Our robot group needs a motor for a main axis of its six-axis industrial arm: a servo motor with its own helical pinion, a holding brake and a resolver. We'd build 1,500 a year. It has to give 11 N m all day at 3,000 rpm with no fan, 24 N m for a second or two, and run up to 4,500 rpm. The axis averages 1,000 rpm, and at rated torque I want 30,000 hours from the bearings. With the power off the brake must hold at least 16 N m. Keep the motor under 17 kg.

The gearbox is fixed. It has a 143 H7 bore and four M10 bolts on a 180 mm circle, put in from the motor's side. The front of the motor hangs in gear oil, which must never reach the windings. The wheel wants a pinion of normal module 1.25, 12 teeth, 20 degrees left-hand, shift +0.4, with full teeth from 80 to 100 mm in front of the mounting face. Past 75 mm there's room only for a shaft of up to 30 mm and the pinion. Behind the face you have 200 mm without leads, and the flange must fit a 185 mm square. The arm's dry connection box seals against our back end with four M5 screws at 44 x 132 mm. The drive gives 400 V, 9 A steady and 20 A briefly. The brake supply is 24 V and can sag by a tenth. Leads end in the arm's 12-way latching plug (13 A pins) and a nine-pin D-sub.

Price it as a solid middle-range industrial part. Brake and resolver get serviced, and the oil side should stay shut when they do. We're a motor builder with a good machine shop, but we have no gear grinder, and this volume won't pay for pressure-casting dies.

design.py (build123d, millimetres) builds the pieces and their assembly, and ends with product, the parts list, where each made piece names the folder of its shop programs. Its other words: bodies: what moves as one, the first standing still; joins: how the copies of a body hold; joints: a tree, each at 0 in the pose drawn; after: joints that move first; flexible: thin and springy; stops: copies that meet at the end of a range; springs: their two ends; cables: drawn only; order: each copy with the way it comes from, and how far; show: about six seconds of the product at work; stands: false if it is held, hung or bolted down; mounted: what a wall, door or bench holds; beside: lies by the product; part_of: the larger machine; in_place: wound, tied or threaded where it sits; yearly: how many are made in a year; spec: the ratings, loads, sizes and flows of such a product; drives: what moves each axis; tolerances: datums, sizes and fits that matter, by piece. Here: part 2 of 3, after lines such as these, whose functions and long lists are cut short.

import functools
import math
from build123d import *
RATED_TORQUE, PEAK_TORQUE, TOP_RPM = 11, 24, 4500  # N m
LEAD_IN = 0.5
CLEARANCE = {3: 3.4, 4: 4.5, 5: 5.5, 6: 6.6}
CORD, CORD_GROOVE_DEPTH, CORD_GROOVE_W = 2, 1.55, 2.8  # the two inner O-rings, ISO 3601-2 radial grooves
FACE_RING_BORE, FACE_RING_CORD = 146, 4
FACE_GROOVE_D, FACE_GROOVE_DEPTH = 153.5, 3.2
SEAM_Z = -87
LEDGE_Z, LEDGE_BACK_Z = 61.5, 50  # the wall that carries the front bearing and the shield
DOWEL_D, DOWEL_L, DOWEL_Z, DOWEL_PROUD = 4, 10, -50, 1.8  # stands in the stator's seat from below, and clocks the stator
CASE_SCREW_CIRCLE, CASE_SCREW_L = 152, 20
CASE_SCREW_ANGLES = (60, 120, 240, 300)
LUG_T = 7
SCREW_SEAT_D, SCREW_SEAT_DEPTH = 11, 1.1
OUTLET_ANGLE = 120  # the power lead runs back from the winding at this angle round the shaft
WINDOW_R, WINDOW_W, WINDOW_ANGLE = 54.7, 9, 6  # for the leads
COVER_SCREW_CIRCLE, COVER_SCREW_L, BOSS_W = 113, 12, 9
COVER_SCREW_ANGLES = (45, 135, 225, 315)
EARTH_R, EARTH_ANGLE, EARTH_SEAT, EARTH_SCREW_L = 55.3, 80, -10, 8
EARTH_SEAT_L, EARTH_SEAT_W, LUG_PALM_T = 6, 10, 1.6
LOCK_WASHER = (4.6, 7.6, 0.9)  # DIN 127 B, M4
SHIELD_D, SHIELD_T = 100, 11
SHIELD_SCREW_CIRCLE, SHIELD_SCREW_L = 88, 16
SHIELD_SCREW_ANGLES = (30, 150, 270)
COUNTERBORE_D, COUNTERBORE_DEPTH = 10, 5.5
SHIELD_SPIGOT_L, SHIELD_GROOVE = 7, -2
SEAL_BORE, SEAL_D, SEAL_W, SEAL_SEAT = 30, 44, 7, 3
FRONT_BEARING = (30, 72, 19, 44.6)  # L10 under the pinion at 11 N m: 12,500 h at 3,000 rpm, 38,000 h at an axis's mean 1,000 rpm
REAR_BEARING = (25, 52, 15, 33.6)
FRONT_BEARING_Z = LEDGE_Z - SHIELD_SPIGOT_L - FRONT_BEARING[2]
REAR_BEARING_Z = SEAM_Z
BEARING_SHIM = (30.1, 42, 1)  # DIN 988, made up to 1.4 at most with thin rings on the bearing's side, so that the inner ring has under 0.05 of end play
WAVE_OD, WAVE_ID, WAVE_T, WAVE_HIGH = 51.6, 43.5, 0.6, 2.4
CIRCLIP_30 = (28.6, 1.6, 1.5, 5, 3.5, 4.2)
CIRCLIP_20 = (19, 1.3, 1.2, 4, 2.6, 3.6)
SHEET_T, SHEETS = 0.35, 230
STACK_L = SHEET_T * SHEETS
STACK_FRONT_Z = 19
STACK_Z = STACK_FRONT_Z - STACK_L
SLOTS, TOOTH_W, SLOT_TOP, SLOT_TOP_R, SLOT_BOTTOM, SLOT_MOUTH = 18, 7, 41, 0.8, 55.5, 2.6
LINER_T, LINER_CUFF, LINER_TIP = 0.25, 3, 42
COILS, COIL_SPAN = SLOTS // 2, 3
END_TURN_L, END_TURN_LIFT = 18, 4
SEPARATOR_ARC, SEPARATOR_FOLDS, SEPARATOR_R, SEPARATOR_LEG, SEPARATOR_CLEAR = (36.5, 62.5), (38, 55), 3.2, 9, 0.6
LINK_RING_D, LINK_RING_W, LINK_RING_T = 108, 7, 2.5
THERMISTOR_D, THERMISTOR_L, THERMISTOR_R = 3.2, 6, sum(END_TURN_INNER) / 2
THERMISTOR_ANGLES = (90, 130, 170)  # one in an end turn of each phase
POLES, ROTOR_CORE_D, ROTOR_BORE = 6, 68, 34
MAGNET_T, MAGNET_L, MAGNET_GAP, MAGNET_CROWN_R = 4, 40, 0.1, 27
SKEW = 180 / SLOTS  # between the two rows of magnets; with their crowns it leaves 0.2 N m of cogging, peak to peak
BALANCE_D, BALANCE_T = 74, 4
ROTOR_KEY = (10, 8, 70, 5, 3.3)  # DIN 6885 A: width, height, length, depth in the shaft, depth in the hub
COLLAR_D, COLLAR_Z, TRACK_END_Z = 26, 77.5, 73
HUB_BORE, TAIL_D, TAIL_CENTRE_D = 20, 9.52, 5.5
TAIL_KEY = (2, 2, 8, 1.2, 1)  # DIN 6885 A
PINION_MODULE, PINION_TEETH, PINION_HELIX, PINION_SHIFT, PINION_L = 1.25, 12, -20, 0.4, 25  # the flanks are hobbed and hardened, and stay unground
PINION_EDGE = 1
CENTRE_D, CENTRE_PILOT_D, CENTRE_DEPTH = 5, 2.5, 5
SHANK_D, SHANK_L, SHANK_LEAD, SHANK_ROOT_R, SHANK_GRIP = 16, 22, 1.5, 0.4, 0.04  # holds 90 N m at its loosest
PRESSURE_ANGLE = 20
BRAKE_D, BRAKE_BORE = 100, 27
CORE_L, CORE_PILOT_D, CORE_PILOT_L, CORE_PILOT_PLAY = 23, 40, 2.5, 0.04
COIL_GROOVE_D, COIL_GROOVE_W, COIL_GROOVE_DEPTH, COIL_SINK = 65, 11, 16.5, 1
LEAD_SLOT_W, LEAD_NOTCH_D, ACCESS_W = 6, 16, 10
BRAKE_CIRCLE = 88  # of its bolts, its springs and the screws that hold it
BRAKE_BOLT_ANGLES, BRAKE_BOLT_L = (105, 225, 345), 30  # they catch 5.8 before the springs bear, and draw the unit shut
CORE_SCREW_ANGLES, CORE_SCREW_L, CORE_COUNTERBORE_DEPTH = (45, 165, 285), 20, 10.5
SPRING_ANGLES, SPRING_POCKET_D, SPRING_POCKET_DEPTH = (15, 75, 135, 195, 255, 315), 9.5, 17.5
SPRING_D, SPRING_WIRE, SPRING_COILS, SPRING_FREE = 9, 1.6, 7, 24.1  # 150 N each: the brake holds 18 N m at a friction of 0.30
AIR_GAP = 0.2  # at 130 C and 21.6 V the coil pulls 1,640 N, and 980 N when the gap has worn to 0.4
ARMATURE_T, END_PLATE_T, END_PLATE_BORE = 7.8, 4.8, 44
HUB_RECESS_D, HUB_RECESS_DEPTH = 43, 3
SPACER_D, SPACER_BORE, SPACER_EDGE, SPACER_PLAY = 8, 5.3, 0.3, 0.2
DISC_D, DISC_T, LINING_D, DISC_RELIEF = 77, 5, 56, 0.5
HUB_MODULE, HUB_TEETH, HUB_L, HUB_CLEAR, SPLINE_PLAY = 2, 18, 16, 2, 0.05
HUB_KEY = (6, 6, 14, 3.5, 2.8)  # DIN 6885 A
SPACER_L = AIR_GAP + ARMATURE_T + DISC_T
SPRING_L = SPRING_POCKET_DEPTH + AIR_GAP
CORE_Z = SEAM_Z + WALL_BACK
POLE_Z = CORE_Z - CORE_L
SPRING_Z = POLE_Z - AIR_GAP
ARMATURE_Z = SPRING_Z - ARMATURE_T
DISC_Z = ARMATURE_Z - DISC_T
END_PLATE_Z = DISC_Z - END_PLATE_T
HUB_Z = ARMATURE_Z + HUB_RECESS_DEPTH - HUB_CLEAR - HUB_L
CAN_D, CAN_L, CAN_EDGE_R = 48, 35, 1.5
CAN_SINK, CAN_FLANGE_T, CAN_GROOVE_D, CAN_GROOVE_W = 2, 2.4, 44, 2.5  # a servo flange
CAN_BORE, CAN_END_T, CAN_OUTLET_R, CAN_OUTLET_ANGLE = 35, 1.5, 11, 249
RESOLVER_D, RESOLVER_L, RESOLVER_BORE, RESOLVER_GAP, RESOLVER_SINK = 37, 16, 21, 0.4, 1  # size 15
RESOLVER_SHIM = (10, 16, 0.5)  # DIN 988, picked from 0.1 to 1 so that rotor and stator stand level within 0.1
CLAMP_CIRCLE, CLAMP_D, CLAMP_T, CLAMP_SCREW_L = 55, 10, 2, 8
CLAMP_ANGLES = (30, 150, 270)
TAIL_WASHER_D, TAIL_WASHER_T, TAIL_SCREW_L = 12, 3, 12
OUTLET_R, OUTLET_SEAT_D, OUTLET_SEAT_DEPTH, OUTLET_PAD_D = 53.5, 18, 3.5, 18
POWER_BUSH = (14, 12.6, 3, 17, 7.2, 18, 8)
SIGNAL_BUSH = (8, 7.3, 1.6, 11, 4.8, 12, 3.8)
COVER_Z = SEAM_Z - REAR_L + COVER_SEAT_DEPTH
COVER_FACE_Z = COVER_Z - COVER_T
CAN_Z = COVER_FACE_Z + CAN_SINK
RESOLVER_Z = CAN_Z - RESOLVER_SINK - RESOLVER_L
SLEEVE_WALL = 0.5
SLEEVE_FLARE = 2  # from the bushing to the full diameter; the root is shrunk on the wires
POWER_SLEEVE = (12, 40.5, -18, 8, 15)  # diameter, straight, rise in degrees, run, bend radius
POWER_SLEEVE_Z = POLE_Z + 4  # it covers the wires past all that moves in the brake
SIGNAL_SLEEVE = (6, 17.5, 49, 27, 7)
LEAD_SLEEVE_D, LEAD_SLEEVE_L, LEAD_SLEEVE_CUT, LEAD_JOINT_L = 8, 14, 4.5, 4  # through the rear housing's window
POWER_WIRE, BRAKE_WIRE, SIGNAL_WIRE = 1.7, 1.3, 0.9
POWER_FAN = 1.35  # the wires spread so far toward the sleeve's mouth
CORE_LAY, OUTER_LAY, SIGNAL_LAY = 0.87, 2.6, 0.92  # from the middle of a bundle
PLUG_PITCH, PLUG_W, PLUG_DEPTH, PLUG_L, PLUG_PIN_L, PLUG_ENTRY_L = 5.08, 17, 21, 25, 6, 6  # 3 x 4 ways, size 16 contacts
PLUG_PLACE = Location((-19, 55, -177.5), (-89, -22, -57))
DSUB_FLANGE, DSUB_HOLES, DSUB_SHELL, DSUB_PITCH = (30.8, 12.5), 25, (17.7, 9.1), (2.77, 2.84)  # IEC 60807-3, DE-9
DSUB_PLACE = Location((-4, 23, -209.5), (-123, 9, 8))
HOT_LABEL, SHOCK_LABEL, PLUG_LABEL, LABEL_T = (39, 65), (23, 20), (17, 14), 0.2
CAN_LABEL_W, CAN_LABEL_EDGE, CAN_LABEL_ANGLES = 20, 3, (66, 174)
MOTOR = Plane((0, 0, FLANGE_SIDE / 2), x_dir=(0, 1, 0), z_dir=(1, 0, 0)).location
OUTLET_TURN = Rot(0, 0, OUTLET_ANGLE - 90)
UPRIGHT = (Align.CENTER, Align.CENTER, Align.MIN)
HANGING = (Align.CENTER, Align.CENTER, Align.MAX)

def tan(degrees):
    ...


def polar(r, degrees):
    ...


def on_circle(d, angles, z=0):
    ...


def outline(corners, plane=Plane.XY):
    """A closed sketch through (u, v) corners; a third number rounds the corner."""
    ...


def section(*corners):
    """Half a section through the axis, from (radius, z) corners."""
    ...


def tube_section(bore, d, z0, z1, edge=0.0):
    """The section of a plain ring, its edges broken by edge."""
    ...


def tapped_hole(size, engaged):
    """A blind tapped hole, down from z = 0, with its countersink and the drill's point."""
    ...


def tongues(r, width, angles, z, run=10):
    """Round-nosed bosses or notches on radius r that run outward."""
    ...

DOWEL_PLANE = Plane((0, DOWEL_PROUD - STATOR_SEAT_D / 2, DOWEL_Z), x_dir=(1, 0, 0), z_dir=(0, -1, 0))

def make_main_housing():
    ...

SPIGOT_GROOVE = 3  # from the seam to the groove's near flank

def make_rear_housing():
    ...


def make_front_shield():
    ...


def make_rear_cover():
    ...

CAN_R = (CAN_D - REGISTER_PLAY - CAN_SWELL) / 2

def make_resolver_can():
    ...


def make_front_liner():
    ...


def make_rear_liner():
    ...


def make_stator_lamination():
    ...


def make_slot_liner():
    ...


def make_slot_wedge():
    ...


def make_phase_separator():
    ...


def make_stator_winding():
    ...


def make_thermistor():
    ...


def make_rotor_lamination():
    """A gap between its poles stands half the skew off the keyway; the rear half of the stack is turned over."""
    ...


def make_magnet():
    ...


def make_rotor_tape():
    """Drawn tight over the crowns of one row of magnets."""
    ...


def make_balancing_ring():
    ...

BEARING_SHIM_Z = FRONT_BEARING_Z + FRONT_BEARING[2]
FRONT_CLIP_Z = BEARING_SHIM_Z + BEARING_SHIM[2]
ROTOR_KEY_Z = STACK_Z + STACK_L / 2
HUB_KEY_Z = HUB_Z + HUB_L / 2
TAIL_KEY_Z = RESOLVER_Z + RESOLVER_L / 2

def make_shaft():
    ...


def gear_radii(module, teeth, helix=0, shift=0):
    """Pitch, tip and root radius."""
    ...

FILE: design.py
def gear_outline(module, teeth, helix=0, shift=0):
    """Involute teeth, the first on +x."""
    pitch, tip, root = gear_radii(module, teeth, helix, shift)
    across = math.atan(tan(PRESSURE_ANGLE) / math.cos(math.radians(helix)))
    base = pitch * math.cos(across)

    def half_angle(r):
        roll = math.acos(min(base / r, 1))
        return math.degrees((math.pi / 2 + 2 * shift * tan(PRESSURE_ANGLE)) / teeth + math.tan(across) - across - math.tan(roll) + roll)

    start = max(base, root)
    radii = [start + (tip - start) * f for f in (0, 0.15, 0.4, 0.7, 1)]
    with BuildSketch() as sketch:
        with BuildLine():
            for k in range(teeth):
                at, following = 360 * k / teeth, 360 * (k + 1) / teeth
                for side in (-1, 1):
                    Spline(*[polar(r, at + side * half_angle(r)) for r in radii])
                    if start > root:
                        Line(polar(root, at + side * half_angle(start)), polar(start, at + side * half_angle(start)))
                RadiusArc(polar(tip, at - half_angle(tip)), polar(tip, at + half_angle(tip)), -tip)
                RadiusArc(polar(root, at + half_angle(start)), polar(root, following - half_angle(start)), -root)
        make_face()
    return sketch.sketch


PINION_GEAR = (PINION_MODULE, PINION_TEETH, PINION_HELIX, PINION_SHIFT)
PINION_TIP, SHANK_R = gear_radii(*PINION_GEAR)[1], (SHANK_D + SHANK_GRIP) / 2


def make_pinion():
    lead = math.radians(gear_radii(*PINION_GEAR)[0]) / tan(PINION_HELIX)  # mm a degree
    start = gear_outline(*PINION_GEAR).face().moved(Location((0, 0, -SHANK_L), (0, 0, -SHANK_L / lead)))
    cone = (CENTRE_D - CENTRE_PILOT_D) / 2 / tan(30)
    with BuildPart() as pinion:
        add(Solid.extrude_linear_with_rotation(start, (0, 0, 0), (0, 0, SHANK_L + PINION_L), (SHANK_L + PINION_L) / lead))
        revolve(section((PINION_TIP - PINION_EDGE - 1, PINION_L + 1), (PINION_TIP + 1, PINION_L - PINION_EDGE - 1), (PINION_TIP + 1, PINION_L + 1)), Axis.Z, mode=Mode.SUBTRACT)
        revolve(section((SHANK_R - 2 * LEAD_IN, -SHANK_L - SHANK_LEAD), (SHANK_R, SHANK_LEAD - SHANK_L), (SHANK_R, 0, SHANK_ROOT_R), (PINION_TIP + 1, 0), (PINION_TIP + 1, -SHANK_L - SHANK_LEAD)),
                Axis.Z, mode=Mode.SUBTRACT)
        for end, way in ((PINION_L, -1), (-SHANK_L, 1)):  # DIN 332 A centre holes, on which it is hobbed and ground
            revolve(section((0, end), (CENTRE_D / 2, end), (CENTRE_PILOT_D / 2, end + way * cone), (CENTRE_PILOT_D / 2, end + way * CENTRE_DEPTH),
                            (0, end + way * (CENTRE_DEPTH + CENTRE_PILOT_D / 2 / tan(59)))), Axis.Z, mode=Mode.SUBTRACT)
    return pinion.part


# ======================================================================== Brake

# the core stands on z = 0 with its poles up; it is turned over in the motor
CORE_OUTSIDE = [((CORE_PILOT_D - CORE_PILOT_PLAY) / 2 - LEAD_IN, -CORE_PILOT_L), ((CORE_PILOT_D - CORE_PILOT_PLAY) / 2, LEAD_IN - CORE_PILOT_L), ((CORE_PILOT_D - CORE_PILOT_PLAY) / 2, 0),
                (BRAKE_D / 2 - LEAD_IN, 0), (BRAKE_D / 2, LEAD_IN), (BRAKE_D / 2, CORE_L - LEAD_IN), (BRAKE_D / 2 - LEAD_IN, CORE_L)]
BRAKE_BOLT_ENGAGED = BRAKE_BOLT_L - END_PLATE_T - SPACER_L


def on_core(angles):
    """Places on the pole face for these angles in the motor."""
    return on_circle(BRAKE_CIRCLE, [180 - a for a in angles], CORE_L)


def make_brake_core():
    with BuildPart() as core:
        revolve(section(*CORE_OUTSIDE, (BRAKE_BORE / 2, CORE_L), (BRAKE_BORE / 2, -CORE_PILOT_L)), Axis.Z)
        revolve(tube_section(COIL_GROOVE_D - COIL_GROOVE_W, COIL_GROOVE_D + COIL_GROOVE_W, CORE_L - COIL_GROOVE_DEPTH, CORE_L), Axis.Z, mode=Mode.SUBTRACT)
        with Locations(*on_core(SPRING_ANGLES)):
            Cylinder(SPRING_POCKET_D / 2, SPRING_POCKET_DEPTH, align=HANGING, mode=Mode.SUBTRACT)
        with Locations(Location(on_core([OUTLET_ANGLE])[0], 180 - OUTLET_ANGLE)):
            Box(20, LEAD_SLOT_W, COIL_GROOVE_DEPTH, align=HANGING, mode=Mode.SUBTRACT)  # for the coil's leads
        with Locations(*on_core(CORE_SCREW_ANGLES)):
            CounterBoreHole(CLEARANCE[5] / 2, SPRING_POCKET_D / 2, CORE_COUNTERBORE_DEPTH, CORE_L)
        with Locations(*on_core(BRAKE_BOLT_ANGLES)):
            add(tapped_hole(5, BRAKE_BOLT_ENGAGED), mode=Mode.SUBTRACT)
    return core.part


def make_brake_coil():
    with BuildPart() as coil:
        revolve(tube_section(COIL_GROOVE_D - COIL_GROOVE_W + 0.6, COIL_GROOVE_D + COIL_GROOVE_W - 0.6, 0, COIL_GROOVE_DEPTH - COIL_SINK), Axis.Z)
        fillet(coil.edges().filter_by(GeomType.CIRCLE), 1)
    return coil.part


def make_brake_spring():
    with BuildPart() as spring:
        revolve(tube_section(SPRING_D - 2 * SPRING_WIRE, SPRING_D, 0, SPRING_L), Axis.Z)
    return spring.part


# notches in both plates: angle, radius of the centre, width. The core's screws are reached through three, and the power lead passes the fourth
PLATE_NOTCHES = sorted([*[(a, BRAKE_CIRCLE / 2, ACCESS_W) for a in CORE_SCREW_ANGLES], (OUTLET_ANGLE, OUTLET_R, LEAD_NOTCH_D)])


def brake_plate(bore, hole):
    with BuildSketch() as sketch:
        Circle(BRAKE_D / 2)
        Circle(bore / 2, mode=Mode.SUBTRACT)
        with Locations(*on_circle(BRAKE_CIRCLE, BRAKE_BOLT_ANGLES)):
            Circle(hole / 2, mode=Mode.SUBTRACT)
        for angle, r, width in PLATE_NOTCHES:
            add(tongues(r, width, [angle], 0), mode=Mode.SUBTRACT)
    return sketch.sketch


def make_armature():
    with BuildPart() as armature:
        extrude(brake_plate(BRAKE_BORE, SPACER_D + SPACER_PLAY), ARMATURE_T)  # it rides on the spacers, which take the braking torque
        Cylinder(HUB_RECESS_D / 2, HUB_RECESS_DEPTH, align=UPRIGHT, mode=Mode.SUBTRACT)  # clears the hub
    return armature.part


def make_end_plate():
    with BuildPart() as plate:
        extrude(brake_plate(END_PLATE_BORE, CLEARANCE[5]), END_PLATE_T)
    return plate.part


def make_brake_spacer():
    with BuildPart() as spacer:
        revolve(tube_section(SPACER_BORE, SPACER_D, 0, SPACER_L), Axis.Z)
        chamfer(spacer.edges().filter_by(GeomType.CIRCLE).filter_by(lambda e: e.radius > SPACER_D / 2 - 0.1), SPACER_EDGE)
    return spacer.part


def make_brake_hub():
    _, tip, _ = gear_radii(HUB_MODULE, HUB_TEETH)
    with BuildPart() as hub:
        extrude(gear_outline(HUB_MODULE, HUB_TEETH), HUB_L, dir=(0, 0, 1))
        revolve(tube_section(HUB_BORE, 2 * tip + 0.002, 0, HUB_L, LEAD_IN), Axis.Z, mode=Mode.INTERSECT)
        Box(HUB_BORE / 2 + HUB_KEY[4], HUB_KEY[0], HUB_L, align=(Align.MIN, Align.CENTER, Align.MIN), mode=Mode.SUBTRACT)
    return hub.part


def spline_corners(stock=0.0):
    """The disc's toothed hole: straight flanks that touch the hub's teeth at the pitch circle."""
    pitch, tip, _ = gear_radii(HUB_MODULE, HUB_TEETH)
    inner, outer = pitch - 0.8 * HUB_MODULE, tip + 0.4
    half = math.pi * HUB_MODULE / 4 + SPLINE_PLAY - stock
    lean = tan(PRESSURE_ANGLE - 90 / HUB_TEETH)
    corners = [Vector(x - stock, side * (half + (pitch - x) * lean)) for x, side in ((inner, -1), (outer, -1), (outer, 1), (inner, 1))]
    return [tuple(c.rotate(Axis.Z, 360 * k / HUB_TEETH))[:2] for k in range(HUB_TEETH) for c in corners]


def make_friction_disc(stock=0.0):
    """With stock, it is the disc as pressed, before it is faced and broached."""
    lining, r = LINING_D / 2, DISC_D / 2
    with BuildPart() as disc:
        revolve(section((0, DISC_RELIEF), (lining - DISC_RELIEF, DISC_RELIEF), (lining + stock, -stock), (r + stock * tan(2), -stock), (r - (DISC_T + stock) * tan(2), DISC_T + stock),
                        (lining + stock, DISC_T + stock), (lining - DISC_RELIEF, DISC_T - DISC_RELIEF), (0, DISC_T - DISC_RELIEF)), Axis.Z)
        loft([outline(spline_corners(0.6 * stock)), outline(spline_corners(stock), Plane.XY.offset(DISC_T))], ruled=True, mode=Mode.SUBTRACT)
    return disc.part


# ======================================================================== Bought parts

def make_cap_screw(size, length):
    head, key = {3: (5.5, 2.5), 4: (7, 3), 5: (8.5, 4), 6: (10, 5)}[size]
    r, tip = size / 2, 0.12 * size
    with BuildPart() as screw:
        revolve(section((0, -length), (r - tip, -length), (r, tip - length), (r, 0), (head / 2, 0), (head / 2, 0.9 * size), (0.45 * head, size), (0, size)), Axis.Z)
        with BuildSketch(Plane.XY.offset(size)):
            RegularPolygon(key / 2, 6, major_radius=False)
        extrude(amount=-0.55 * size, mode=Mode.SUBTRACT)
    return screw.part


def make_ring(bore, d, width, edge=0.0):
    with BuildPart() as ring:
        revolve(tube_section(bore, d, 0, width, edge), Axis.Z)
    return ring.part


def make_inner_ring(bore, d, width, inner):
    with BuildPart() as ring:
        revolve(section((bore / 2, 0, 1), (inner / 2, 0), (inner / 2, width), (bore / 2, width, 1)), Axis.Z)
        with Locations((0, 0, width / 2)):
            Torus((bore + d) / 4, 0.15 * (d - bore) + 0.03, mode=Mode.SUBTRACT)  # raceway
    return ring.part


def make_outer_ring(bore, d, width, inner):
    land = (d + bore - inner) / 2
    with BuildPart() as ring:
        revolve(section((land, 0), (d / 2, 0, 1), (d / 2, width, 1), (land, width)), Axis.Z)
        for z in (0.6, width - 1.4):  # seals
            revolve(tube_section(inner + 0.1, 2 * land + 1, z, z + 0.8), Axis.Z)
        with Locations((0, 0, width / 2)):
            Torus((bore + d) / 4, 0.15 * (d - bore))  # the row of balls and its cage, as one ring
    return ring.part


def make_o_ring(bore, cord):
    with BuildPart() as ring:
        Torus((bore + cord) / 2, cord / 2)
    return ring.part


def make_shaft_seal():
    r, h, w = SEAL_BORE / 2, (SEAL_D - SEAL_BORE) / 2, SEAL_W
    case = [(0.93, 0), (1, 0.1), (1, 0.9), (0.93, 1), (0.76, 1), (0.72, 0.95), (0.72, 0.28)]
    lip = [(0.3, 0.28), (0.25, 0.42), (0.3, 0.56), (0.3, 0.76), (0.36, 0.8), (0.36, 0.88), (0.3, 0.95), (0.23, 0.95), (-0.005, 0.72), (0.205, 0.28), (0.22, 0.2), (-0.005, 0.1), (-0.005, 0.04), (0.22, 0)]
    with BuildPart() as seal:
        revolve(section(*[(r + a * h, b * w) for a, b in case], *[(r + a * w, b * w) for a, b in lip]), Axis.Z)
        with Locations((0, 0, 0.66 * w)):
            Torus(r + 0.34 * w, 0.07 * w)  # garter spring
    return seal.part


def make_wave_spring():
    wave = (WAVE_HIGH - WAVE_T) / 2
    rims = [Edge.make_spline([(*polar(d / 2, a), wave + wave * math.cos(math.radians(3 * a))) for a in range(0, 360, 10)], periodic=True) for d in (WAVE_ID, WAVE_OD)]
    with BuildPart() as spring:
        extrude(Face.make_surface_from_curves(*rims), amount=WAVE_T, dir=(0, 0, 1))
    return spring.part


def make_circlip(groove, _, thickness, lug, back, gap):
    inner, across = groove / 2, gap / 2 + 2
    with BuildPart() as ring:
        with BuildSketch() as flat:
            with Locations((0, 0.2 * back)):
                Circle(inner + 0.8 * back)
            with Locations((-across, -0.6 * inner), (across, -0.6 * inner)):
                Rectangle(4, inner + lug, align=(Align.CENTER, Align.MAX))
            Circle(inner + lug, mode=Mode.INTERSECT)
            Circle(inner, mode=Mode.SUBTRACT)
            Rectangle(gap, inner + 2 * lug, align=(Align.CENTER, Align.MAX), mode=Mode.SUBTRACT)
            fillet(flat.vertices(), 0.15 * back)
            down = math.sqrt((inner + lug - 2) ** 2 - across**2)
            with Locations((-across, -down), (across, -down)):
                Circle(1, mode=Mode.SUBTRACT)  # for the pliers
        extrude(amount=thickness)
    return ring.part


def make_key(width, height, length, *_):
    with BuildPart() as key:
        with BuildSketch():
            SlotOverall(length, width)
        extrude(amount=height)
        chamfer(key.faces().sort_by(Axis.Z)[0].edges() + key.faces().sort_by(Axis.Z)[-1].edges(), 0.05 * width)
    return key.part


def make_resolver_stator():
    with BuildPart() as stator:
        revolve(tube_section(RESOLVER_BORE, RESOLVER_D, 0, RESOLVER_L, 0.3), Axis.Z)
        with Locations((0, 0, RESOLVER_L / 4)):
            with PolarLocations(RESOLVER_BORE / 2, 16):
                Box(3, 1.2, RESOLVER_L / 2, align=UPRIGHT, mode=Mode.SUBTRACT)  # slot mouths
    return stator.part


def make_resolver_rotor():
    with BuildPart() as rotor:
        revolve(tube_section(TAIL_D, RESOLVER_BORE - 2 * RESOLVER_GAP, 0, RESOLVER_L, LEAD_IN), Axis.Z)
        Box(TAIL_KEY[0], TAIL_D / 2 + TAIL_KEY[4], RESOLVER_L, align=(Align.CENTER, Align.MIN, Align.MIN), mode=Mode.SUBTRACT)
    return rotor.part


def make_dowel():
    with BuildPart() as dowel:
        Cylinder(DOWEL_D / 2, DOWEL_L, align=UPRIGHT)
        chamfer(dowel.edges().filter_by(GeomType.CIRCLE), 0.4)
    return dowel.part


def make_resolver_clamp():
    heel = CAN_FLANGE_T - CAN_SINK
    with BuildPart() as clamp:
        Cylinder(CLAMP_D / 2, CLAMP_T, align=HANGING)
        with Locations((2, 0, 0)):
            Box(CLAMP_D, CLAMP_D, heel, align=(Align.MIN, Align.CENTER, Align.MIN))
        Cylinder(CLAMP_D / 2, 10, mode=Mode.INTERSECT)
        Hole(CLEARANCE[3] / 2)
    return clamp.part


def make_earth_lug():
    with BuildPart() as lug:
        with BuildSketch():
            Circle(4)
            Rectangle(4.1, 8, align=(Align.MIN, Align.CENTER))
            Circle(4.3 / 2, mode=Mode.SUBTRACT)
        extrude(amount=LUG_PALM_T)
        with BuildSketch(Plane.YZ.offset(4)):
            with Locations((0, LUG_PALM_T / 2)):
                RectangleRounded(8, LUG_PALM_T, 0.3)
        with BuildSketch(Plane.YZ.offset(7)):
            with Locations((0, 2.1)):
                RectangleRounded(4.2, 4.2, 2.08)
        loft()
        with Locations(Location((7, 0, 2.1), (0, 90, 0))):
            Cylinder(2.1, 7, align=UPRIGHT)
            Cylinder(1.3, 7, align=UPRIGHT, mode=Mode.SUBTRACT)
    return lug.part


def make_lock_washer(bore, d, thickness):
    with BuildPart() as washer:
        revolve(tube_section(bore, d, 0, thickness), Axis.Z)
        with Locations(Location((d / 2, 0, thickness / 2), (30, 0, 0))):
            Box(d / 2, 0.3, 4 * thickness, mode=Mode.SUBTRACT)  # the slanting split
    return washer.part


def make_bushing(hole, flats, panel, head, head_t, length, cord):
    tail = length - head_t
    with BuildPart() as bushing:
        Cylinder(hole / 2 - 0.1, panel + 0.1, align=HANGING)
        with Locations((0, 0, -tail)):
            Cone(hole / 2 - 0.9, hole / 2 + 0.5, tail - panel - 0.1, align=UPRIGHT)  # snaps behind the panel
        Box(2 * hole, flats - 0.2, 2 * length, mode=Mode.INTERSECT)
        with BuildSketch():
            Circle(head / 2)
            Rectangle(head, flats + 2.4, mode=Mode.INTERSECT)
        extrude(amount=head_t)
        fillet(bushing.faces().sort_by(Axis.Z)[-1].edges(), 0.8)
        Hole(cord / 2)  # its ridges kink the lead; the bore is drawn straight
        Box(2 * hole, 0.3, tail, align=HANGING, mode=Mode.SUBTRACT)  # split between the halves
        Box(head, 0.3, head_t, align=(Align.MAX, Align.CENTER, Align.MIN), mode=Mode.SUBTRACT)  # the other side of the head is the hinge
    return bushing.part


def sleeve_line(_, straight, rise, run, radius, x=0.0, y=0.0):
    """The three corners of a sleeve's middle, or of a wire that lies x, y beside it."""
    knee = Vector(0, 0, -straight)
    return [Vector(x, y, 0), knee + (x, y, y * tan(rise / 2)), knee + Vector(x, y, -run).rotate(Axis.X, rise)]


POWER_BUSH_Z, SIGNAL_BUSH_Z = COVER_FACE_Z + OUTLET_SEAT_DEPTH, CAN_Z - CAN_L
POWER_SLEEVE_START = Vector(0, OUTLET_R, POWER_SLEEVE_Z)
SIGNAL_SLEEVE_START = Vector(*polar(CAN_OUTLET_R, CAN_OUTLET_ANGLE), SIGNAL_BUSH_Z + SIGNAL_BUSH[5] - SIGNAL_BUSH[4])


def make_sleeve(d, straight, rise, run, radius, bush, root):
    neck, wall = bush[6] / 2, SLEEVE_WALL
    full = -root - SLEEVE_FLARE
    with BuildPart() as sleeve:
        with BuildLine():
            FilletPolyline((0, 0, full), *sleeve_line(d, straight, rise, run, radius)[1:], radius=radius)
        with BuildSketch(Plane.XY.offset(full)):
            Circle(d / 2)
            Circle(d / 2 - wall, mode=Mode.SUBTRACT)
        sweep()
        revolve(section((neck - wall, 0), (neck, 0), (neck, -root), (d / 2, full), (d / 2 - wall, full), (neck - wall, -root)), Axis.Z)
    return sleeve.part


def make_lead_sleeve():
    with BuildPart() as sleeve:
        revolve(tube_section(LEAD_SLEEVE_D - 2 * SLEEVE_WALL, LEAD_SLEEVE_D, -LEAD_SLEEVE_L, 0), Axis.Z)
        with Locations((-1, 0, 0)):  # cut back where the thermistors' wires come in
            Box(LEAD_SLEEVE_D, LEAD_SLEEVE_D, LEAD_SLEEVE_CUT, align=(Align.MAX, Align.CENTER, Align.MAX), mode=Mode.SUBTRACT)
    return sleeve.part


def make_power_plug():
    with BuildPart() as plug:
        Box(PLUG_W, PLUG_DEPTH, PLUG_L, align=UPRIGHT)
        with Locations((0, 0, PLUG_L - 9)):
            Box(PLUG_W + 2.4, PLUG_DEPTH + 1, 9, align=UPRIGHT)
        with Locations((0, 0, PLUG_L)):  # guards beside and behind the pins
            with GridLocations(PLUG_W + 1.2, 0, 2, 1):
                Box(1.2, PLUG_DEPTH + 1, PLUG_PIN_L - 2, align=UPRIGHT)
            with Locations((0, PLUG_DEPTH / 2 - 0.1)):
                with GridLocations(PLUG_W / 2 - 0.4, 0, 3, 1):
                    Box(3, 1.2, PLUG_PIN_L + 2.5, align=UPRIGHT)
        with BuildSketch(Plane.YZ):  # latch
            with Locations((-PLUG_DEPTH / 2, 0)):
                Polygon((0, 12), (0, 15), (-1.3, 15), (-1.3, PLUG_L + 2), (-0.5, PLUG_L + 2), (-1.6, PLUG_L + 5), (-2.6, PLUG_L + 5), (-2.6, 9), (-3.4, 7), (-3.4, 5), (-1.6, 5), (-1.3, 12), align=None)
        extrude(amount=2.5, both=True)
        with Locations((0, -PLUG_DEPTH / 2 - 1.6, 5)):  # its thumb pad, with two grooves
            Box(8, 1.8, 5, align=(Align.CENTER, Align.MAX, Align.MIN))
            with Locations((0, -1.4, 1.2), (0, -1.4, 3)):
                Box(8, 1, 0.8, align=(Align.CENTER, Align.MAX, Align.MIN), mode=Mode.SUBTRACT)
        with Locations((0, -PLUG_DEPTH / 2 - 1.3, 16)):  # its window
            Box(1.6, 2, 7, align=(Align.CENTER, Align.MAX, Align.MIN), mode=Mode.SUBTRACT)
        with Locations((0, -PLUG_DEPTH / 2, 0)):  # rails that guard it
            with GridLocations(PLUG_W - 3, 0, 2, 1):
                Box(1.4, 2, PLUG_L, align=(Align.CENTER, Align.MAX, Align.MIN))
        with GridLocations(PLUG_PITCH, PLUG_PITCH, 3, 4):
            Cylinder(1.8, PLUG_ENTRY_L, align=UPRIGHT, mode=Mode.SUBTRACT)  # wire entries
    return plug.part


def make_power_pin():
    with BuildPart() as pin:
        Cylinder(0.8, PLUG_PIN_L, align=UPRIGHT)
        fillet(pin.edges().sort_by(Axis.Z)[-1], 0.7)
    return pin.part


def d_outline(grow, z):
    width, height = DSUB_SHELL[0] / 2 + grow, DSUB_SHELL[1] / 2 + grow
    short = width - 2 * height * tan(10)
    radius = 2.6 + grow
    return outline([(short, -height, radius), (width, height, radius), (-width, height, radius), (-short, -height, radius)], Plane.XY.offset(z))


def make_signal_shell():
    with BuildPart() as shell:
        with BuildSketch():
            RectangleRounded(*DSUB_FLANGE, 1)
            with GridLocations(DSUB_HOLES, 0, 2, 1):
                Circle(3.05 / 2, mode=Mode.SUBTRACT)
        extrude(amount=0.4, both=True)
        extrude(d_outline(0, 0), 6.3, dir=(0, 0, 1))
        extrude(d_outline(0.8, 0), 4, dir=(0, 0, -1))
        extrude(d_outline(-0.4, 0), 10, both=True, mode=Mode.SUBTRACT)
    return shell.part


DSUB_PINS = [((k - (n - 1) / 2) * DSUB_PITCH[0], side * DSUB_PITCH[1] / 2) for n, side in ((5, 1), (4, -1)) for k in range(n)]
DSUB_BACK = -9.5


def make_signal_insert():
    with BuildPart() as insert:
        extrude(d_outline(-0.4, 0), 4, dir=(0, 0, -1))
        Box(15.5, 7, -DSUB_BACK, align=HANGING)
        add(extrude(d_outline(-0.4, 0), 4, dir=(0, 0, -1), mode=Mode.PRIVATE) + Box(20, 10, 6, align=HANGING, mode=Mode.PRIVATE).moved(Location((0, 0, -4))), mode=Mode.INTERSECT)
        with Locations((0, 0, DSUB_BACK)):
            with GridLocations(DSUB_PITCH[0], 7, 4, 2):
                Box(0.8, 1.2, 4.5, align=UPRIGHT, mode=Mode.SUBTRACT)  # grooves between the cavities
        with Locations(*DSUB_PINS):
            Cylinder(0.5, 5.5, align=UPRIGHT)
    return insert.part


def make_label(width, length):
    with BuildPart() as label:
        Box(width, length, LABEL_T, align=UPRIGHT)
    return label.part


def make_can_label():
    first, last = CAN_LABEL_ANGLES
    with BuildPart() as label:
        revolve(tube_section(2 * CAN_R, 2 * (CAN_R + LABEL_T), 0, CAN_LABEL_W), Axis.Z, last - first)
    return label.part


# ======================================================================== Assembly

def at(z, r=0, angle=0, over=False):
    """A place in the motor: along the shaft, out from it at an angle, and turned end for end if over."""
    return MOTOR * Location((0, 0, z), (0, 0, angle)) * Location((r, 0, 0), (0, 180 * over, 0))


def key_place(key, d, z):
    return MOTOR * Plane((0, d / 2 - key[3], z), x_dir=(0, 0, 1), z_dir=(0, 1, 0)).location


LUG_PLACE = Location((*polar(EARTH_R, EARTH_ANGLE), SEAM_Z + EARTH_SEAT), (0, 0, EARTH_ANGLE + 102)) * Location((0, 0, 0), (180, 0, 0))
LOCK_WASHER_Z = SEAM_Z + EARTH_SEAT - LUG_PALM_T - LOCK_WASHER[2]
LINK_Z = STACK_Z - END_TURN_L - LINK_RING_T
THERMISTOR_Z = STACK_Z - END_TURN_L
# the rows of magnets, front and rear: where each starts, and its angle
MAGNET_ROWS = [(STACK_Z + STACK_L / 2 + side * STACK_L / 4 - MAGNET_L / 2, side * SKEW / 2) for side in (1, -1)]
MAGNET_PLACES = [(z, angle + 360 * k / POLES) for z, angle in MAGNET_ROWS for k in range(POLES)]
SEPARATOR_ZS = (STACK_FRONT_Z + LINER_CUFF + SEPARATOR_CLEAR, STACK_Z - END_TURN_L + SEPARATOR_CLEAR)

if __name__ == "__main__":
    stator_lamination, rotor_lamination, liner, wedge, magnet = make_stator_lamination(), make_rotor_lamination(), make_slot_liner(), make_slot_wedge(), make_magnet()
    balancing_ring, spring, spacer, clamp, pin = make_balancing_ring(), make_brake_spring(), make_brake_spacer(), make_resolver_clamp(), make_power_pin()
    separator, thermistor, tape = make_phase_separator(), make_thermistor(), make_rotor_tape()
    case_screw, shield_screw = make_cap_screw(6, CASE_SCREW_L), make_cap_screw(5, SHIELD_SCREW_L)
    core_screw, brake_bolt = make_cap_screw(5, CORE_SCREW_L), make_cap_screw(5, BRAKE_BOLT_L)
    cover_screw, clamp_screw = make_cap_screw(4, COVER_SCREW_L), make_cap_screw(3, CLAMP_SCREW_L)
    assembly = Compound(children=[
        at(0) * make_main_housing(),  # Main housing-1
        at(SEAM_Z) * make_rear_housing(),  # Rear housing-1
        at(LEDGE_Z) * make_front_shield(),  # Front shield-1
        at(COVER_Z) * make_rear_cover(),  # Rear cover-1
        at(FRONT_BEARING_Z) * make_front_liner(),  # Front liner-1
        at(REAR_BEARING_Z - WAVE_HIGH) * make_rear_liner(),  # Rear liner-1

        MOTOR * DOWEL_PLANE.location * make_dowel(),  # Stator dowel-1
        *[at(STACK_FRONT_Z - (k + 1) * SHEET_T) * stator_lamination for k in range(SHEETS)],  # Stator lamination
        *[at(STACK_Z, 0, 360 * k / SLOTS) * liner for k in range(SLOTS)],  # Slot liner
        *[at(STACK_Z, 0, 360 * k / SLOTS) * wedge for k in range(SLOTS)],  # Slot wedge
        at(STACK_Z) * make_stator_winding(),  # Stator winding-1
        *[at(z, 0, 360 * k / COILS) * separator for z in SEPARATOR_ZS for k in range(COILS)],  # Phase separator
        *[at(THERMISTOR_Z, THERMISTOR_R, a) * thermistor for a in THERMISTOR_ANGLES],  # Thermistor
        at(LINK_Z, WINDOW_R, OUTLET_ANGLE) * make_lead_sleeve(),  # Lead sleeve-1
        at(0) * make_shaft(),  # Shaft-1
        at(COLLAR_Z) * make_pinion(),  # Pinion-1
        key_place(ROTOR_KEY, ROTOR_BORE, ROTOR_KEY_Z) * make_key(*ROTOR_KEY),  # Rotor key-1
        *[at(STACK_FRONT_Z - (k + (k < SHEETS / 2)) * SHEET_T, over=k >= SHEETS / 2) * rotor_lamination for k in range(SHEETS)],  # Rotor lamination
        *[at(z, 0, angle) * magnet for z, angle in MAGNET_PLACES],  # Magnet
        *[at(z, 0, angle) * tape for z, angle in MAGNET_ROWS],  # Rotor tape
        *[at(z) * balancing_ring for z in (STACK_FRONT_Z, STACK_Z - BALANCE_T)],  # Balancing ring
        at(FRONT_BEARING_Z) * make_inner_ring(*FRONT_BEARING),  # Front bearing inner ring-1
        at(FRONT_BEARING_Z) * make_outer_ring(*FRONT_BEARING),  # Front bearing outer ring-1
        at(REAR_BEARING_Z) * make_inner_ring(*REAR_BEARING),  # Rear bearing inner ring-1
        at(REAR_BEARING_Z) * make_outer_ring(*REAR_BEARING),  # Rear bearing outer ring-1
        at(REAR_BEARING_Z - WAVE_HIGH) * make_wave_spring(),  # Wave spring-1
        at(BEARING_SHIM_Z) * make_ring(*BEARING_SHIM),  # Bearing shim-1
        at(FRONT_CLIP_Z) * make_circlip(*CIRCLIP_30),  # Bearing circlip-1
        at(LEDGE_Z + SEAL_SEAT) * make_shaft_seal(),  # Shaft seal-1
        at(FACE_RING_CORD / 2 - FACE_GROOVE_DEPTH) * make_o_ring(FACE_RING_BORE, FACE_RING_CORD),  # Flange O-ring-1
        at(LEDGE_Z + SHIELD_GROOVE - CORD_GROOVE_W / 2) * make_o_ring(68.5, CORD),  # Shield O-ring-1
        at(SEAM_Z + SPIGOT_GROOVE + CORD_GROOVE_W / 2) * make_o_ring(127.5, CORD),  # Seam O-ring-1
        at(CORE_Z, over=True) * make_brake_core(),  # Brake core-1
        at(POLE_Z + COIL_SINK) * make_brake_coil(),  # Brake coil-1
        *[at(SPRING_Z, BRAKE_CIRCLE / 2, a) * spring for a in SPRING_ANGLES],  # Brake spring
        at(ARMATURE_Z) * make_armature(),  # Brake armature-1
        at(DISC_Z, 0, 90) * make_friction_disc(),  # Friction disc-1
        at(HUB_Z, 0, 90) * make_brake_hub(),  # Brake hub-1
        key_place(HUB_KEY, HUB_BORE, HUB_KEY_Z) * make_key(*HUB_KEY),  # Hub key-1
        at(HUB_Z - CIRCLIP_20[2]) * make_circlip(*CIRCLIP_20),  # Hub circlip-1
        *[at(DISC_Z, BRAKE_CIRCLE / 2, a) * spacer for a in BRAKE_BOLT_ANGLES],  # Brake spacer
        at(END_PLATE_Z) * make_end_plate(),  # Brake end plate-1
        at(CAN_Z) * make_resolver_can(),  # Resolver can-1
        at(RESOLVER_Z) * make_resolver_stator(),  # Resolver stator-1
        at(RESOLVER_Z) * make_resolver_rotor(),  # Resolver rotor-1
        at(RESOLVER_Z + RESOLVER_L) * make_ring(*RESOLVER_SHIM),  # Resolver shim-1
        key_place(TAIL_KEY, TAIL_D, TAIL_KEY_Z) * make_key(*TAIL_KEY),  # Resolver key-1
        at(RESOLVER_Z - TAIL_WASHER_T) * make_ring(4.3, TAIL_WASHER_D, TAIL_WASHER_T),  # Resolver washer-1
        *[at(CAN_Z - CAN_FLANGE_T, CLAMP_CIRCLE / 2, a) * clamp for a in CLAMP_ANGLES],  # Resolver clamp
        *[at(SEAM_Z - LUG_T + SCREW_SEAT_DEPTH, CASE_SCREW_CIRCLE / 2, a, True) * case_screw for a in CASE_SCREW_ANGLES],  # Case screw, thread lock
        *[at(LEDGE_Z + SHIELD_T - COUNTERBORE_DEPTH, SHIELD_SCREW_CIRCLE / 2, a) * shield_screw for a in SHIELD_SCREW_ANGLES],  # Shield screw, thread lock
        *[at(POLE_Z + CORE_COUNTERBORE_DEPTH, BRAKE_CIRCLE / 2, a, True) * core_screw for a in CORE_SCREW_ANGLES],  # Core screw, thread lock
        *[at(END_PLATE_Z, BRAKE_CIRCLE / 2, a, True) * brake_bolt for a in BRAKE_BOLT_ANGLES],  # Brake bolt, thread lock
        *[at(COVER_FACE_Z, COVER_SCREW_CIRCLE / 2, a, True) * cover_screw for a in COVER_SCREW_ANGLES],  # Cover screw, thread lock
        *[at(CAN_Z - CAN_FLANGE_T - CLAMP_T, CLAMP_CIRCLE / 2, a, True) * clamp_screw for a in CLAMP_ANGLES],  # Clamp screw, thread lock
        at(RESOLVER_Z - TAIL_WASHER_T, over=True) * make_cap_screw(4, TAIL_SCREW_L),  # Resolver screw, thread lock-1
        at(LOCK_WASHER_Z, EARTH_R, EARTH_ANGLE, True) * make_cap_screw(4, EARTH_SCREW_L),  # Earth screw-1
        at(LOCK_WASHER_Z, EARTH_R, EARTH_ANGLE) * make_lock_washer(*LOCK_WASHER),  # Earth lock washer-1
        MOTOR * LUG_PLACE * make_earth_lug(),  # Earth lug-1
        MOTOR * OUTLET_TURN * Location((0, OUTLET_R, POWER_BUSH_Z), (0, 180, 0)) * make_bushing(*POWER_BUSH),  # Power strain relief-1
        MOTOR * Location((*polar(CAN_OUTLET_R, CAN_OUTLET_ANGLE), SIGNAL_BUSH_Z), (0, 180, 0)) * make_bushing(*SIGNAL_BUSH),  # Signal strain relief-1
        MOTOR * OUTLET_TURN * Location(POWER_SLEEVE_START) * make_sleeve(*POWER_SLEEVE, POWER_BUSH, POWER_SLEEVE_Z - POWER_BUSH_Z + POWER_BUSH[4]),  # Power sleeve-1
        MOTOR * Location(SIGNAL_SLEEVE_START) * make_sleeve(*SIGNAL_SLEEVE, SIGNAL_BUSH, SIGNAL_BUSH[5]),  # Signal sleeve-1
        MOTOR * PLUG_PLACE * make_power_plug(),  # Power plug-1
        *[MOTOR * PLUG_PLACE * Location((0, 0, PLUG_L)) * place * pin for place in GridLocations(PLUG_PITCH, PLUG_PITCH, 3, 4)],  # Power plug pin
        MOTOR * DSUB_PLACE * make_signal_shell(),  # Signal plug shell-1
        MOTOR * DSUB_PLACE * make_signal_insert(),  # Signal plug insert-1
        at(CAN_Z - CAN_L + CAN_LABEL_EDGE, 0, CAN_LABEL_ANGLES[0]) * make_can_label(),  # Resolver label-1
        MOTOR * PLUG_PLACE * Location((PLUG_W / 2, 0, 1 + PLUG_LABEL[1] / 2), (0, 90, 90)) * make_label(*PLUG_LABEL),  # Plug label-1
        Location((-55, -124.5, 0)) * make_label(*HOT_LABEL),  # Hot surface label-1
        Location((-10.5, -107, 0)) * make_label(*SHOCK_LABEL),  # Shock label-1
    ])


def world(point):
    return [round(v, 2) for v in (MOTOR * Location(Vector(point))).position]


def heading(way):
    way = Vector(way).normalized()
    return [round(v, 3) for v in (way.Z, way.X, way.Y)]


def copies(name, count):
    return [f"{name}-{k + 1}" for k in range(count)]


def ahead(travel, *names):
    return {"put": list(names), "from": [1, 0, 0], "travel": travel}


def behind(travel, *names):
    return {"put": list(names), "from": [-1, 0, 0], "travel": travel}


def stacked(name):
    return [{"put": [f"{name}-1"]}, *[behind(1, sheet) for sheet in copies(name, SHEETS)[1:]]]


def wire(d, colour, corners, plug=None, entry=0):
    """A wire through corners, each rounded at 3.3 diameters, and from the last on into a plug's cavity."""
    corners = [Vector(c) for c in corners]
    ways = [(b - a).normalized() for a, b in zip(corners, corners[1:])]
    points = [(corners[0], ways[0])]
    for corner, before, after in zip(corners[1:], ways, ways[1:]):
        cut = 3.3 * d * tan(before.get_angle(after) / 2)
        points += [(corner - before * cut, before), (corner + after * cut, after)]
    points.append((corners[-1], ways[-1]))
    if plug is not None:
        points += [((plug * Location((0, 0, depth))).position, Plane(plug).z_dir) for depth in sorted({0, entry})]
    return {"d": d, "finish": colour, "through": [["frame", world(p), heading(w)] for p, w in points]}


def lane(x, r, z):
    """A place in the power bundle: beside its middle, out from the shaft, and along it."""
    return (OUTLET_TURN * Location((x, r, z))).position


def power_wire(d, colour, start, lay, cavity):
    """From its terminal along the brake's core, and through the sleeve to the power plug."""
    x, y = polar(*lay)
    knee, end = (lane(*POWER_SLEEVE_START + sleeve_line(*POWER_SLEEVE, x * fan, OUTER_LAY + (y - OUTER_LAY) * fan)[k]) for k, fan in ((1, 1), (2, POWER_FAN)))
    return wire(d, colour, [*start(x, y), knee, end], PLUG_PLACE * Location((cavity[0] * PLUG_PITCH, cavity[1] * PLUG_PITCH, 0)), PLUG_ENTRY_L)


def from_winding(x, y, z=LINK_Z - LEAD_JOINT_L):
    return [lane(x, WINDOW_R + y, z), lane(x, WINDOW_R + y, LINK_Z - LEAD_SLEEVE_L - 2), lane(x, OUTLET_R + y, POWER_SLEEVE_Z + 2)]


def from_earth_lug(x, y):
    barrel = (LUG_PLACE * Location((14, math.copysign(CORE_LAY, y), 2.1))).position
    return [barrel, lane(x, OUTLET_R + y, barrel.Z)]


def from_brake_coil(x, y):
    z = POLE_Z + COIL_GROOVE_DEPTH - 3
    return [lane(x, (COIL_GROOVE_D + COIL_GROOVE_W) / 2 - 0.3, z), lane(x, OUTLET_R + y, z)]


def thermistor_lead(k, out, on):
    """A lead of a thermistor, as far as the room behind the links."""
    place = Vector(THERMISTOR_R + out, on).rotate(Axis.Z, THERMISTOR_ANGLES[k])
    return [place + (0, 0, THERMISTOR_Z), place + (0, 0, LINK_Z - 1)]


def from_thermistors(x, y):
    return [*thermistor_lead(0 if x > 0 else 2, 0.6, 0), *from_winding(x, y, LINK_Z - 1)]


def signal_wire(colour, k):
    """From the resolver's stator through its sleeve to a pin of the D-sub."""
    mouth, knee, end = (SIGNAL_SLEEVE_START + c for c in sleeve_line(*SIGNAL_SLEEVE, *polar(SIGNAL_LAY, 60 * k)))
    start = Vector(*polar(RESOLVER_D / 2 - 4.5, CAN_OUTLET_ANGLE), RESOLVER_Z) + Vector(*polar(SIGNAL_LAY, 60 * k), 0)
    pin = DSUB_PINS[(3, 2, 1, 5, 6, 7)[k]]
    return wire(SIGNAL_WIRE, colour, [start, start - (0, 0, 3), mouth + (0, 0, 3), knee, end], DSUB_PLACE * Location((*pin, DSUB_BACK)))


BRAKE_SPRINGS = copies("Brake spring", len(SPRING_ANGLES))

product = {
    "name": "Robot axis servo motor with pinion, brake and resolver",
    "yearly": 1500,
    "part_of": "six-axis industrial robot",
    "stands": False,
    "mounted": ["Main housing-1"],
    "beside": ["Hot surface label-1", "Shock label-1"],
    "pieces": {
        "Main housing": {"folder": "main_housing", "material": "aluminium A356", "finish": "#f07814 paint", "inside": "aluminium"},
        "Rear housing": {"folder": "rear_housing", "material": "aluminium A356", "finish": "#f07814 paint"},  # painted outside only
        "Front shield": {"folder": "front_shield", "material": "aluminium A356", "finish": "aluminium"},
        "Rear cover": {"folder": "rear_cover", "material": "aluminium A356", "finish": "aluminium"},
        "Resolver can": {"folder": "resolver_can", "material": "aluminium 6061-T6", "finish": "aluminium"},
        "Front liner": {"folder": "front_liner", "material": "steel C45", "finish": "steel"},
        "Rear liner": {"folder": "rear_liner", "material": "steel C45", "finish": "steel"},
        "Stator lamination": {"folder": "stator_lamination", "material": "electrical steel M270-35A", "finish": "steel"},
        "Rotor lamination": {"folder": "rotor_lamination", "material": "electrical steel M270-35A", "finish": "steel"},
        "Slot liner": {"folder": "slot_liner", "material": "PET", "finish": "white plastic"},  # a class F laminate of polyester film and aramid paper
        "Slot wedge": {"folder": "slot_wedge", "material": "PET", "finish": "white plastic"},  # the same laminate
        "Phase separator": {"folder": "phase_separator", "material": "PET", "finish": "white plastic", "flexible": True},  # the same laminate
        "Balancing ring": {"folder": "balancing_ring", "material": "brass C360", "finish": "brass"},
        "Shaft": {"folder": "shaft", "material": "alloy steel 42CrMo4", "finish": "steel"},
        "Pinion": {"folder": "pinion", "material": "case-hardening steel 16MnCr5", "finish": "blackened steel"},
        "Brake core": {"folder": "brake_core", "material": "mild steel S235", "finish": "zinc steel"},
        "Brake armature": {"folder": "brake_armature", "material": "mild steel S235", "finish": "steel"},
        "Brake end plate": {"folder": "brake_end_plate", "material": "mild steel S235", "finish": "steel"},
        "Brake spacer": {"folder": "brake_spacer", "material": "free-cutting steel 11SMnPb30", "finish": "steel"},
        "Brake spring": {"folder": "brake_spring", "material": "spring steel", "finish": "steel"},
        "Brake hub": {"folder": "brake_hub", "material": "steel C45", "finish": "steel"},
        "Friction disc": {"folder": "friction_disc", "material": "bakelite", "finish": "dark brown plastic"},  # a filled phenolic holding-brake compound, whose static friction on steel is 0.30 or more up to 150 C
        "Stator winding": {"bought": "enamelled copper wire 2 x 0.95 mm class H, inverter grade, wound as a three-phase motor winding, star, 400 V 9 A", "material": "copper", "finish": "copper", "grams": 1400},  # nine coils of 36 turns, 1.24 N m an ampere; the wire is bought, and wound by the maker
        "Thermistor": {"bought": "PTC thermistor 150 C, DIN 44082, in a sleeve for 2.5 kV", "material": "ceramic", "finish": "blue plastic", "grams": 0.3},
        "Magnet": {"bought": "neodymium arc magnet N38UH, crowned R27 on R34.05, 4 thick, 40 long", "material": "neodymium magnet", "finish": "nickel", "grams": 34},
        "Rotor tape": {"bought": "glass banding tape 0.2 x 20, two layers", "material": "glass fibre", "finish": "#d8cfa0 plastic", "grams": 7},
        "Brake coil": {"bought": "brake coil 24 V 30 W, self-bonded copper wire", "material": "copper", "finish": "copper", "grams": 190},  # wound to order
        "Front bearing inner ring": {"bought": "ball bearing 6306-2RZ 30 x 72 x 19", "material": "bearing steel 100Cr6", "finish": "steel", "grams": 105},
        "Front bearing outer ring": {"bought": "ball bearing 6306-2RZ 30 x 72 x 19", "material": "bearing steel 100Cr6", "finish": "steel", "grams": 245},
        "Rear bearing inner ring": {"bought": "BEARING 6205", "grams": 40},  # sealed and greased for life, 6205-2RZ
        "Rear bearing outer ring": {"bought": "BEARING 6205", "grams": 88},
        "Wave spring": {"bought": "wave spring washer for bearing 6205, 51.6 x 43.5 x 0.6, 100 N", "material": "spring steel", "finish": "bright steel", "grams": 2.85, "flexible": True},
        "Bearing shim": {"bought": "shim ring 30 x 42 x 1, steel, DIN 988", "material": "steel strip, cold rolled", "finish": "steel", "grams": 5.3},
        "Bearing circlip": {"bought": "shaft circlip DIN 471 30 x 1.5, groove 28.6 x 1.6", "material": "spring steel", "finish": "blackened spring steel", "grams": 3.2},
        "Hub circlip": {"bought": "shaft circlip DIN 471 20 x 1.2, groove 19 x 1.3", "material": "spring steel", "finish": "blackened spring steel", "grams": 1.3},
        "Rotor key": {"bought": "parallel key DIN6885 A 10 x 8 x 70, steel C45", "material": "steel C45", "finish": "bright steel", "grams": 42},
        "Hub key": {"bought": "parallel key DIN6885 A 6 x 6 x 14, steel C45", "material": "steel C45", "finish": "bright steel", "grams": 3.6},
        "Resolver key": {"bought": "parallel key DIN6885 A 2 x 2 x 8, steel C45", "material": "steel C45", "finish": "bright steel", "grams": 0.24},
        "Resolver shim": {"bought": "shim ring 10 x 16 x 0.5, steel, DIN 988", "material": "steel DC01", "finish": "bright steel", "grams": 0.48},
        "Stator dowel": {"bought": "ISO2338 4x10"},
        "Shaft seal": {"bought": "rotary shaft seal 30 x 44 x 7, type AS, FKM", "material": "rubber FKM", "finish": "#3a2418 rubber", "grams": 12},
        "Flange O-ring": {"bought": "ORING 146x4", "material": "rubber FKM", "finish": "black rubber"},  # drawn at its free size
        "Shield O-ring": {"bought": "ORING 68.5x2", "material": "rubber FKM", "finish": "black rubber"},
        "Seam O-ring": {"bought": "ORING 127.5x2", "material": "rubber FKM", "finish": "black rubber"},
        "Resolver stator": {"bought": "brushless resolver size 15, one speed, 7 V, bore 9.52 with keyway", "material": "wound laminations", "finish": "steel", "grams": 55},
        "Resolver rotor": {"bought": "brushless resolver size 15, one speed, 7 V, bore 9.52 with keyway", "material": "wound laminations", "finish": "steel", "grams": 22},
        "Resolver clamp": {"bought": "servo flange clamp 10 mm for M3", "material": "stainless steel 304", "finish": "steel", "grams": 1},
        "Resolver washer": {"bought": "thick hardened washer for M4, 4.3 x 12 x 3", "material": "steel C45", "finish": "zinc steel", "grams": 2.3},
        "Case screw, thread lock": {"bought": "ISO4762 M6x20", "finish": "#f07814 paint"},  # bought black; the heads are painted with the finished motor
        "Shield screw, thread lock": {"bought": "ISO4762 M5x16", "finish": "zinc steel"},
        "Core screw, thread lock": {"bought": "ISO4762 M5x20"},
        "Brake bolt, thread lock": {"bought": "ISO4762 M5x30"},
        "Cover screw, thread lock": {"bought": "ISO4762 M4x12"},
        "Clamp screw, thread lock": {"bought": "ISO4762 M3x8"},
        "Resolver screw, thread lock": {"bought": "ISO4762 M4x12"},
        "Earth screw": {"bought": "ISO4762 M4x8"},
        "Earth lug": {"bought": "bare ring terminal 2.5 mm2, M4", "material": "copper, tinned", "finish": "tin", "grams": 1.2},
        "Earth lock washer": {"bought": "spring lock washer M4, DIN 127 B, 4.1 x 7.6 x 0.9", "material": "spring steel", "finish": "zinc steel", "grams": 0.2},
        "Power strain relief": {"bought": "strain relief bushing, hole 14 x 12.6, round cord 8", "material": "PA6", "finish": "black plastic", "grams": 2.1},
        "Signal strain relief": {"bought": "strain relief bushing, hole 8 x 7.3, round cord 3.8", "material": "PA6", "finish": "black plastic", "grams": 0.5},
        "Lead sleeve": {"bought": "silicone-coated glass sleeving 7 x 0.5, class H", "material": "silicone", "finish": "white plastic", "grams": 0.2},
        "Power sleeve": {"bought": "heat-shrink sleeve 12 x 0.5, cross-linked polyolefin, 135 C", "material": "polyolefin", "finish": "black plastic", "grams": 0.9, "flexible": True},
        "Signal sleeve": {"bought": "heat-shrink sleeve 6 x 0.5, cross-linked polyolefin, 135 C", "material": "polyolefin", "finish": "black plastic", "grams": 0.5, "flexible": True},
        "Power plug": {"bought": "12-way latching plug connector, size 16 crimp pins, 500 V 13 A", "material": "PA6", "finish": "black plastic", "grams": 9},
        "Power plug pin": {"bought": "12-way latching plug connector, size 16 crimp pins, 500 V 13 A", "material": "brass", "finish": "gold", "grams": 0.1},
        "Signal plug shell": {"bought": "D-sub plug connector DE-9, crimp pins", "material": "steel", "finish": "tin", "grams": 3.8},
        "Signal plug insert": {"bought": "D-sub plug connector DE-9, crimp pins", "material": "PBT-GF30", "finish": "black plastic", "grams": 2.5},
        "Resolver label": {"bought": "self-adhesive type label 45 x 20", "material": "PET", "finish": "white plastic", "grams": 0.25},
        "Plug label": {"bought": "self-adhesive marking label 17 x 14", "material": "PET", "finish": "white plastic", "grams": 0.07},
        "Hot surface label": {"bought": "self-adhesive warning label 39 x 65, hot surface", "material": "PET", "finish": "white plastic", "grams": 0.6},
        "Shock label": {"bought": "self-adhesive warning label 23 x 20, electric shock", "material": "PET", "finish": "yellow plastic", "grams": 0.1},
    },
    "bodies": {
        "frame": ["Main housing-1"],
        "rotor": ["Shaft-1", "Pinion-1", "Rotor key-1", *copies("Rotor lamination", SHEETS), *copies("Magnet", 2 * POLES), *copies("Rotor tape", 2), *copies("Balancing ring", 2),
                  "Front bearing inner ring-1", "Rear bearing inner ring-1", "Bearing shim-1", "Bearing circlip-1", "Hub key-1", "Brake hub-1", "Hub circlip-1",
                  "Resolver shim-1", "Resolver key-1", "Resolver rotor-1", "Resolver washer-1", "Resolver screw, thread lock-1",
                  "Friction disc-1"],  # it also floats along the hub's teeth, by the air gap
        "armature": ["Brake armature-1"],
    },
    "joins": [
        # both stacks are bonded by the sheet's baking varnish
        *[[a, b, "glue"] for name in ("Stator lamination", "Rotor lamination") for a, b in zip(copies(name, SHEETS), copies(name, SHEETS)[1:])],
        *[[f"{name}-{k}", seat, "glue"] for name, seat in (("Stator lamination", "Main housing-1"), ("Rotor lamination", "Shaft-1")) for k in range(1, SHEETS, 19)],
        *[[name, "Shaft-1", "press"] for name in copies("Balancing ring", 2)],
        *[[liner, other, "glue"] for liner in copies("Slot liner", SLOTS) for other in ("Stator winding-1", f"Stator lamination-{SHEETS // 2}")],  # impregnating resin, over their whole length
        *[[wedge, "Stator winding-1", "glue"] for wedge in copies("Slot wedge", SLOTS)],
        *[[name, "Stator winding-1", "glue"] for name in (*copies("Phase separator", 2 * COILS), *copies("Thermistor", 3), "Lead sleeve-1")],
        *[[name, f"Rotor lamination-{SHEETS * (1 + 2 * (k // POLES)) // 4}", "glue"] for k, name in enumerate(copies("Magnet", 2 * POLES))],  # over their whole length
        *[[name, f"Rotor tape-{1 + k // POLES}", "glue"] for k, name in enumerate(copies("Magnet", 2 * POLES))],
        ["Front liner-1", "Main housing-1", "press"], ["Rear liner-1", "Rear housing-1", "press"], ["Stator dowel-1", "Main housing-1", "press"],
        *[[name, "Shaft-1", "press"] for name in ("Pinion-1", "Front bearing inner ring-1", "Rear bearing inner ring-1")],
        ["Bearing circlip-1", "Shaft-1", "snap"], ["Hub circlip-1", "Shaft-1", "snap"],
        ["Shaft seal-1", "Front shield-1", "press"],
        ["Brake coil-1", "Brake core-1", "glue"],  # potted
        ["Resolver stator-1", "Resolver can-1", "glue"],  # epoxy for 150 C, cured at 100 C like the motor's stator, so that the warm can doesn't pull at the bond
        ["Resolver label-1", "Resolver can-1", "glue"], ["Plug label-1", "Power plug-1", "glue"],
        ["Flange O-ring-1", "Main housing-1", "press"],  # stretched on its groove's inner wall
        ["Power strain relief-1", "Rear cover-1", "snap"], ["Signal strain relief-1", "Resolver can-1", "snap"],
        # its hole holds each bushing's halves shut on sleeve and wires
        ["Power sleeve-1", "Power strain relief-1", "press"], ["Signal sleeve-1", "Signal strain relief-1", "press"],
    ],
    "joints": [
        {"name": "brake", "type": "slide", "on": "frame", "moves": "armature", "at": world((0, 0, ARMATURE_Z)), "axis": [1, 0, 0], "range": [0, AIR_GAP]},
        {"name": "shaft", "type": "hinge", "on": "frame", "moves": "rotor", "at": world((0, 0, 0)), "axis": [1, 0, 0], "after": {"brake": AIR_GAP}},
    ],
    "stops": [{"joint": "brake", "at": 0, "between": ["Brake armature-1", "Friction disc-1"]}, {"joint": "brake", "at": AIR_GAP, "between": ["Brake armature-1", "Brake core-1"]}],
    "springs": [{"copy": name, "from": ["frame", world((*polar(BRAKE_CIRCLE / 2, a), POLE_Z + SPRING_POCKET_DEPTH))], "to": ["armature", world((*polar(BRAKE_CIRCLE / 2, a), SPRING_Z))]}
                for name, a in zip(BRAKE_SPRINGS, SPRING_ANGLES)],
    "drives": [
        {"joint": "shaft", "by": ["Stator winding-1", "Magnet-1"], "rated": RATED_TORQUE, "peak": PEAK_TORQUE, "speed": TOP_RPM * 6, "brake": True},
    ],
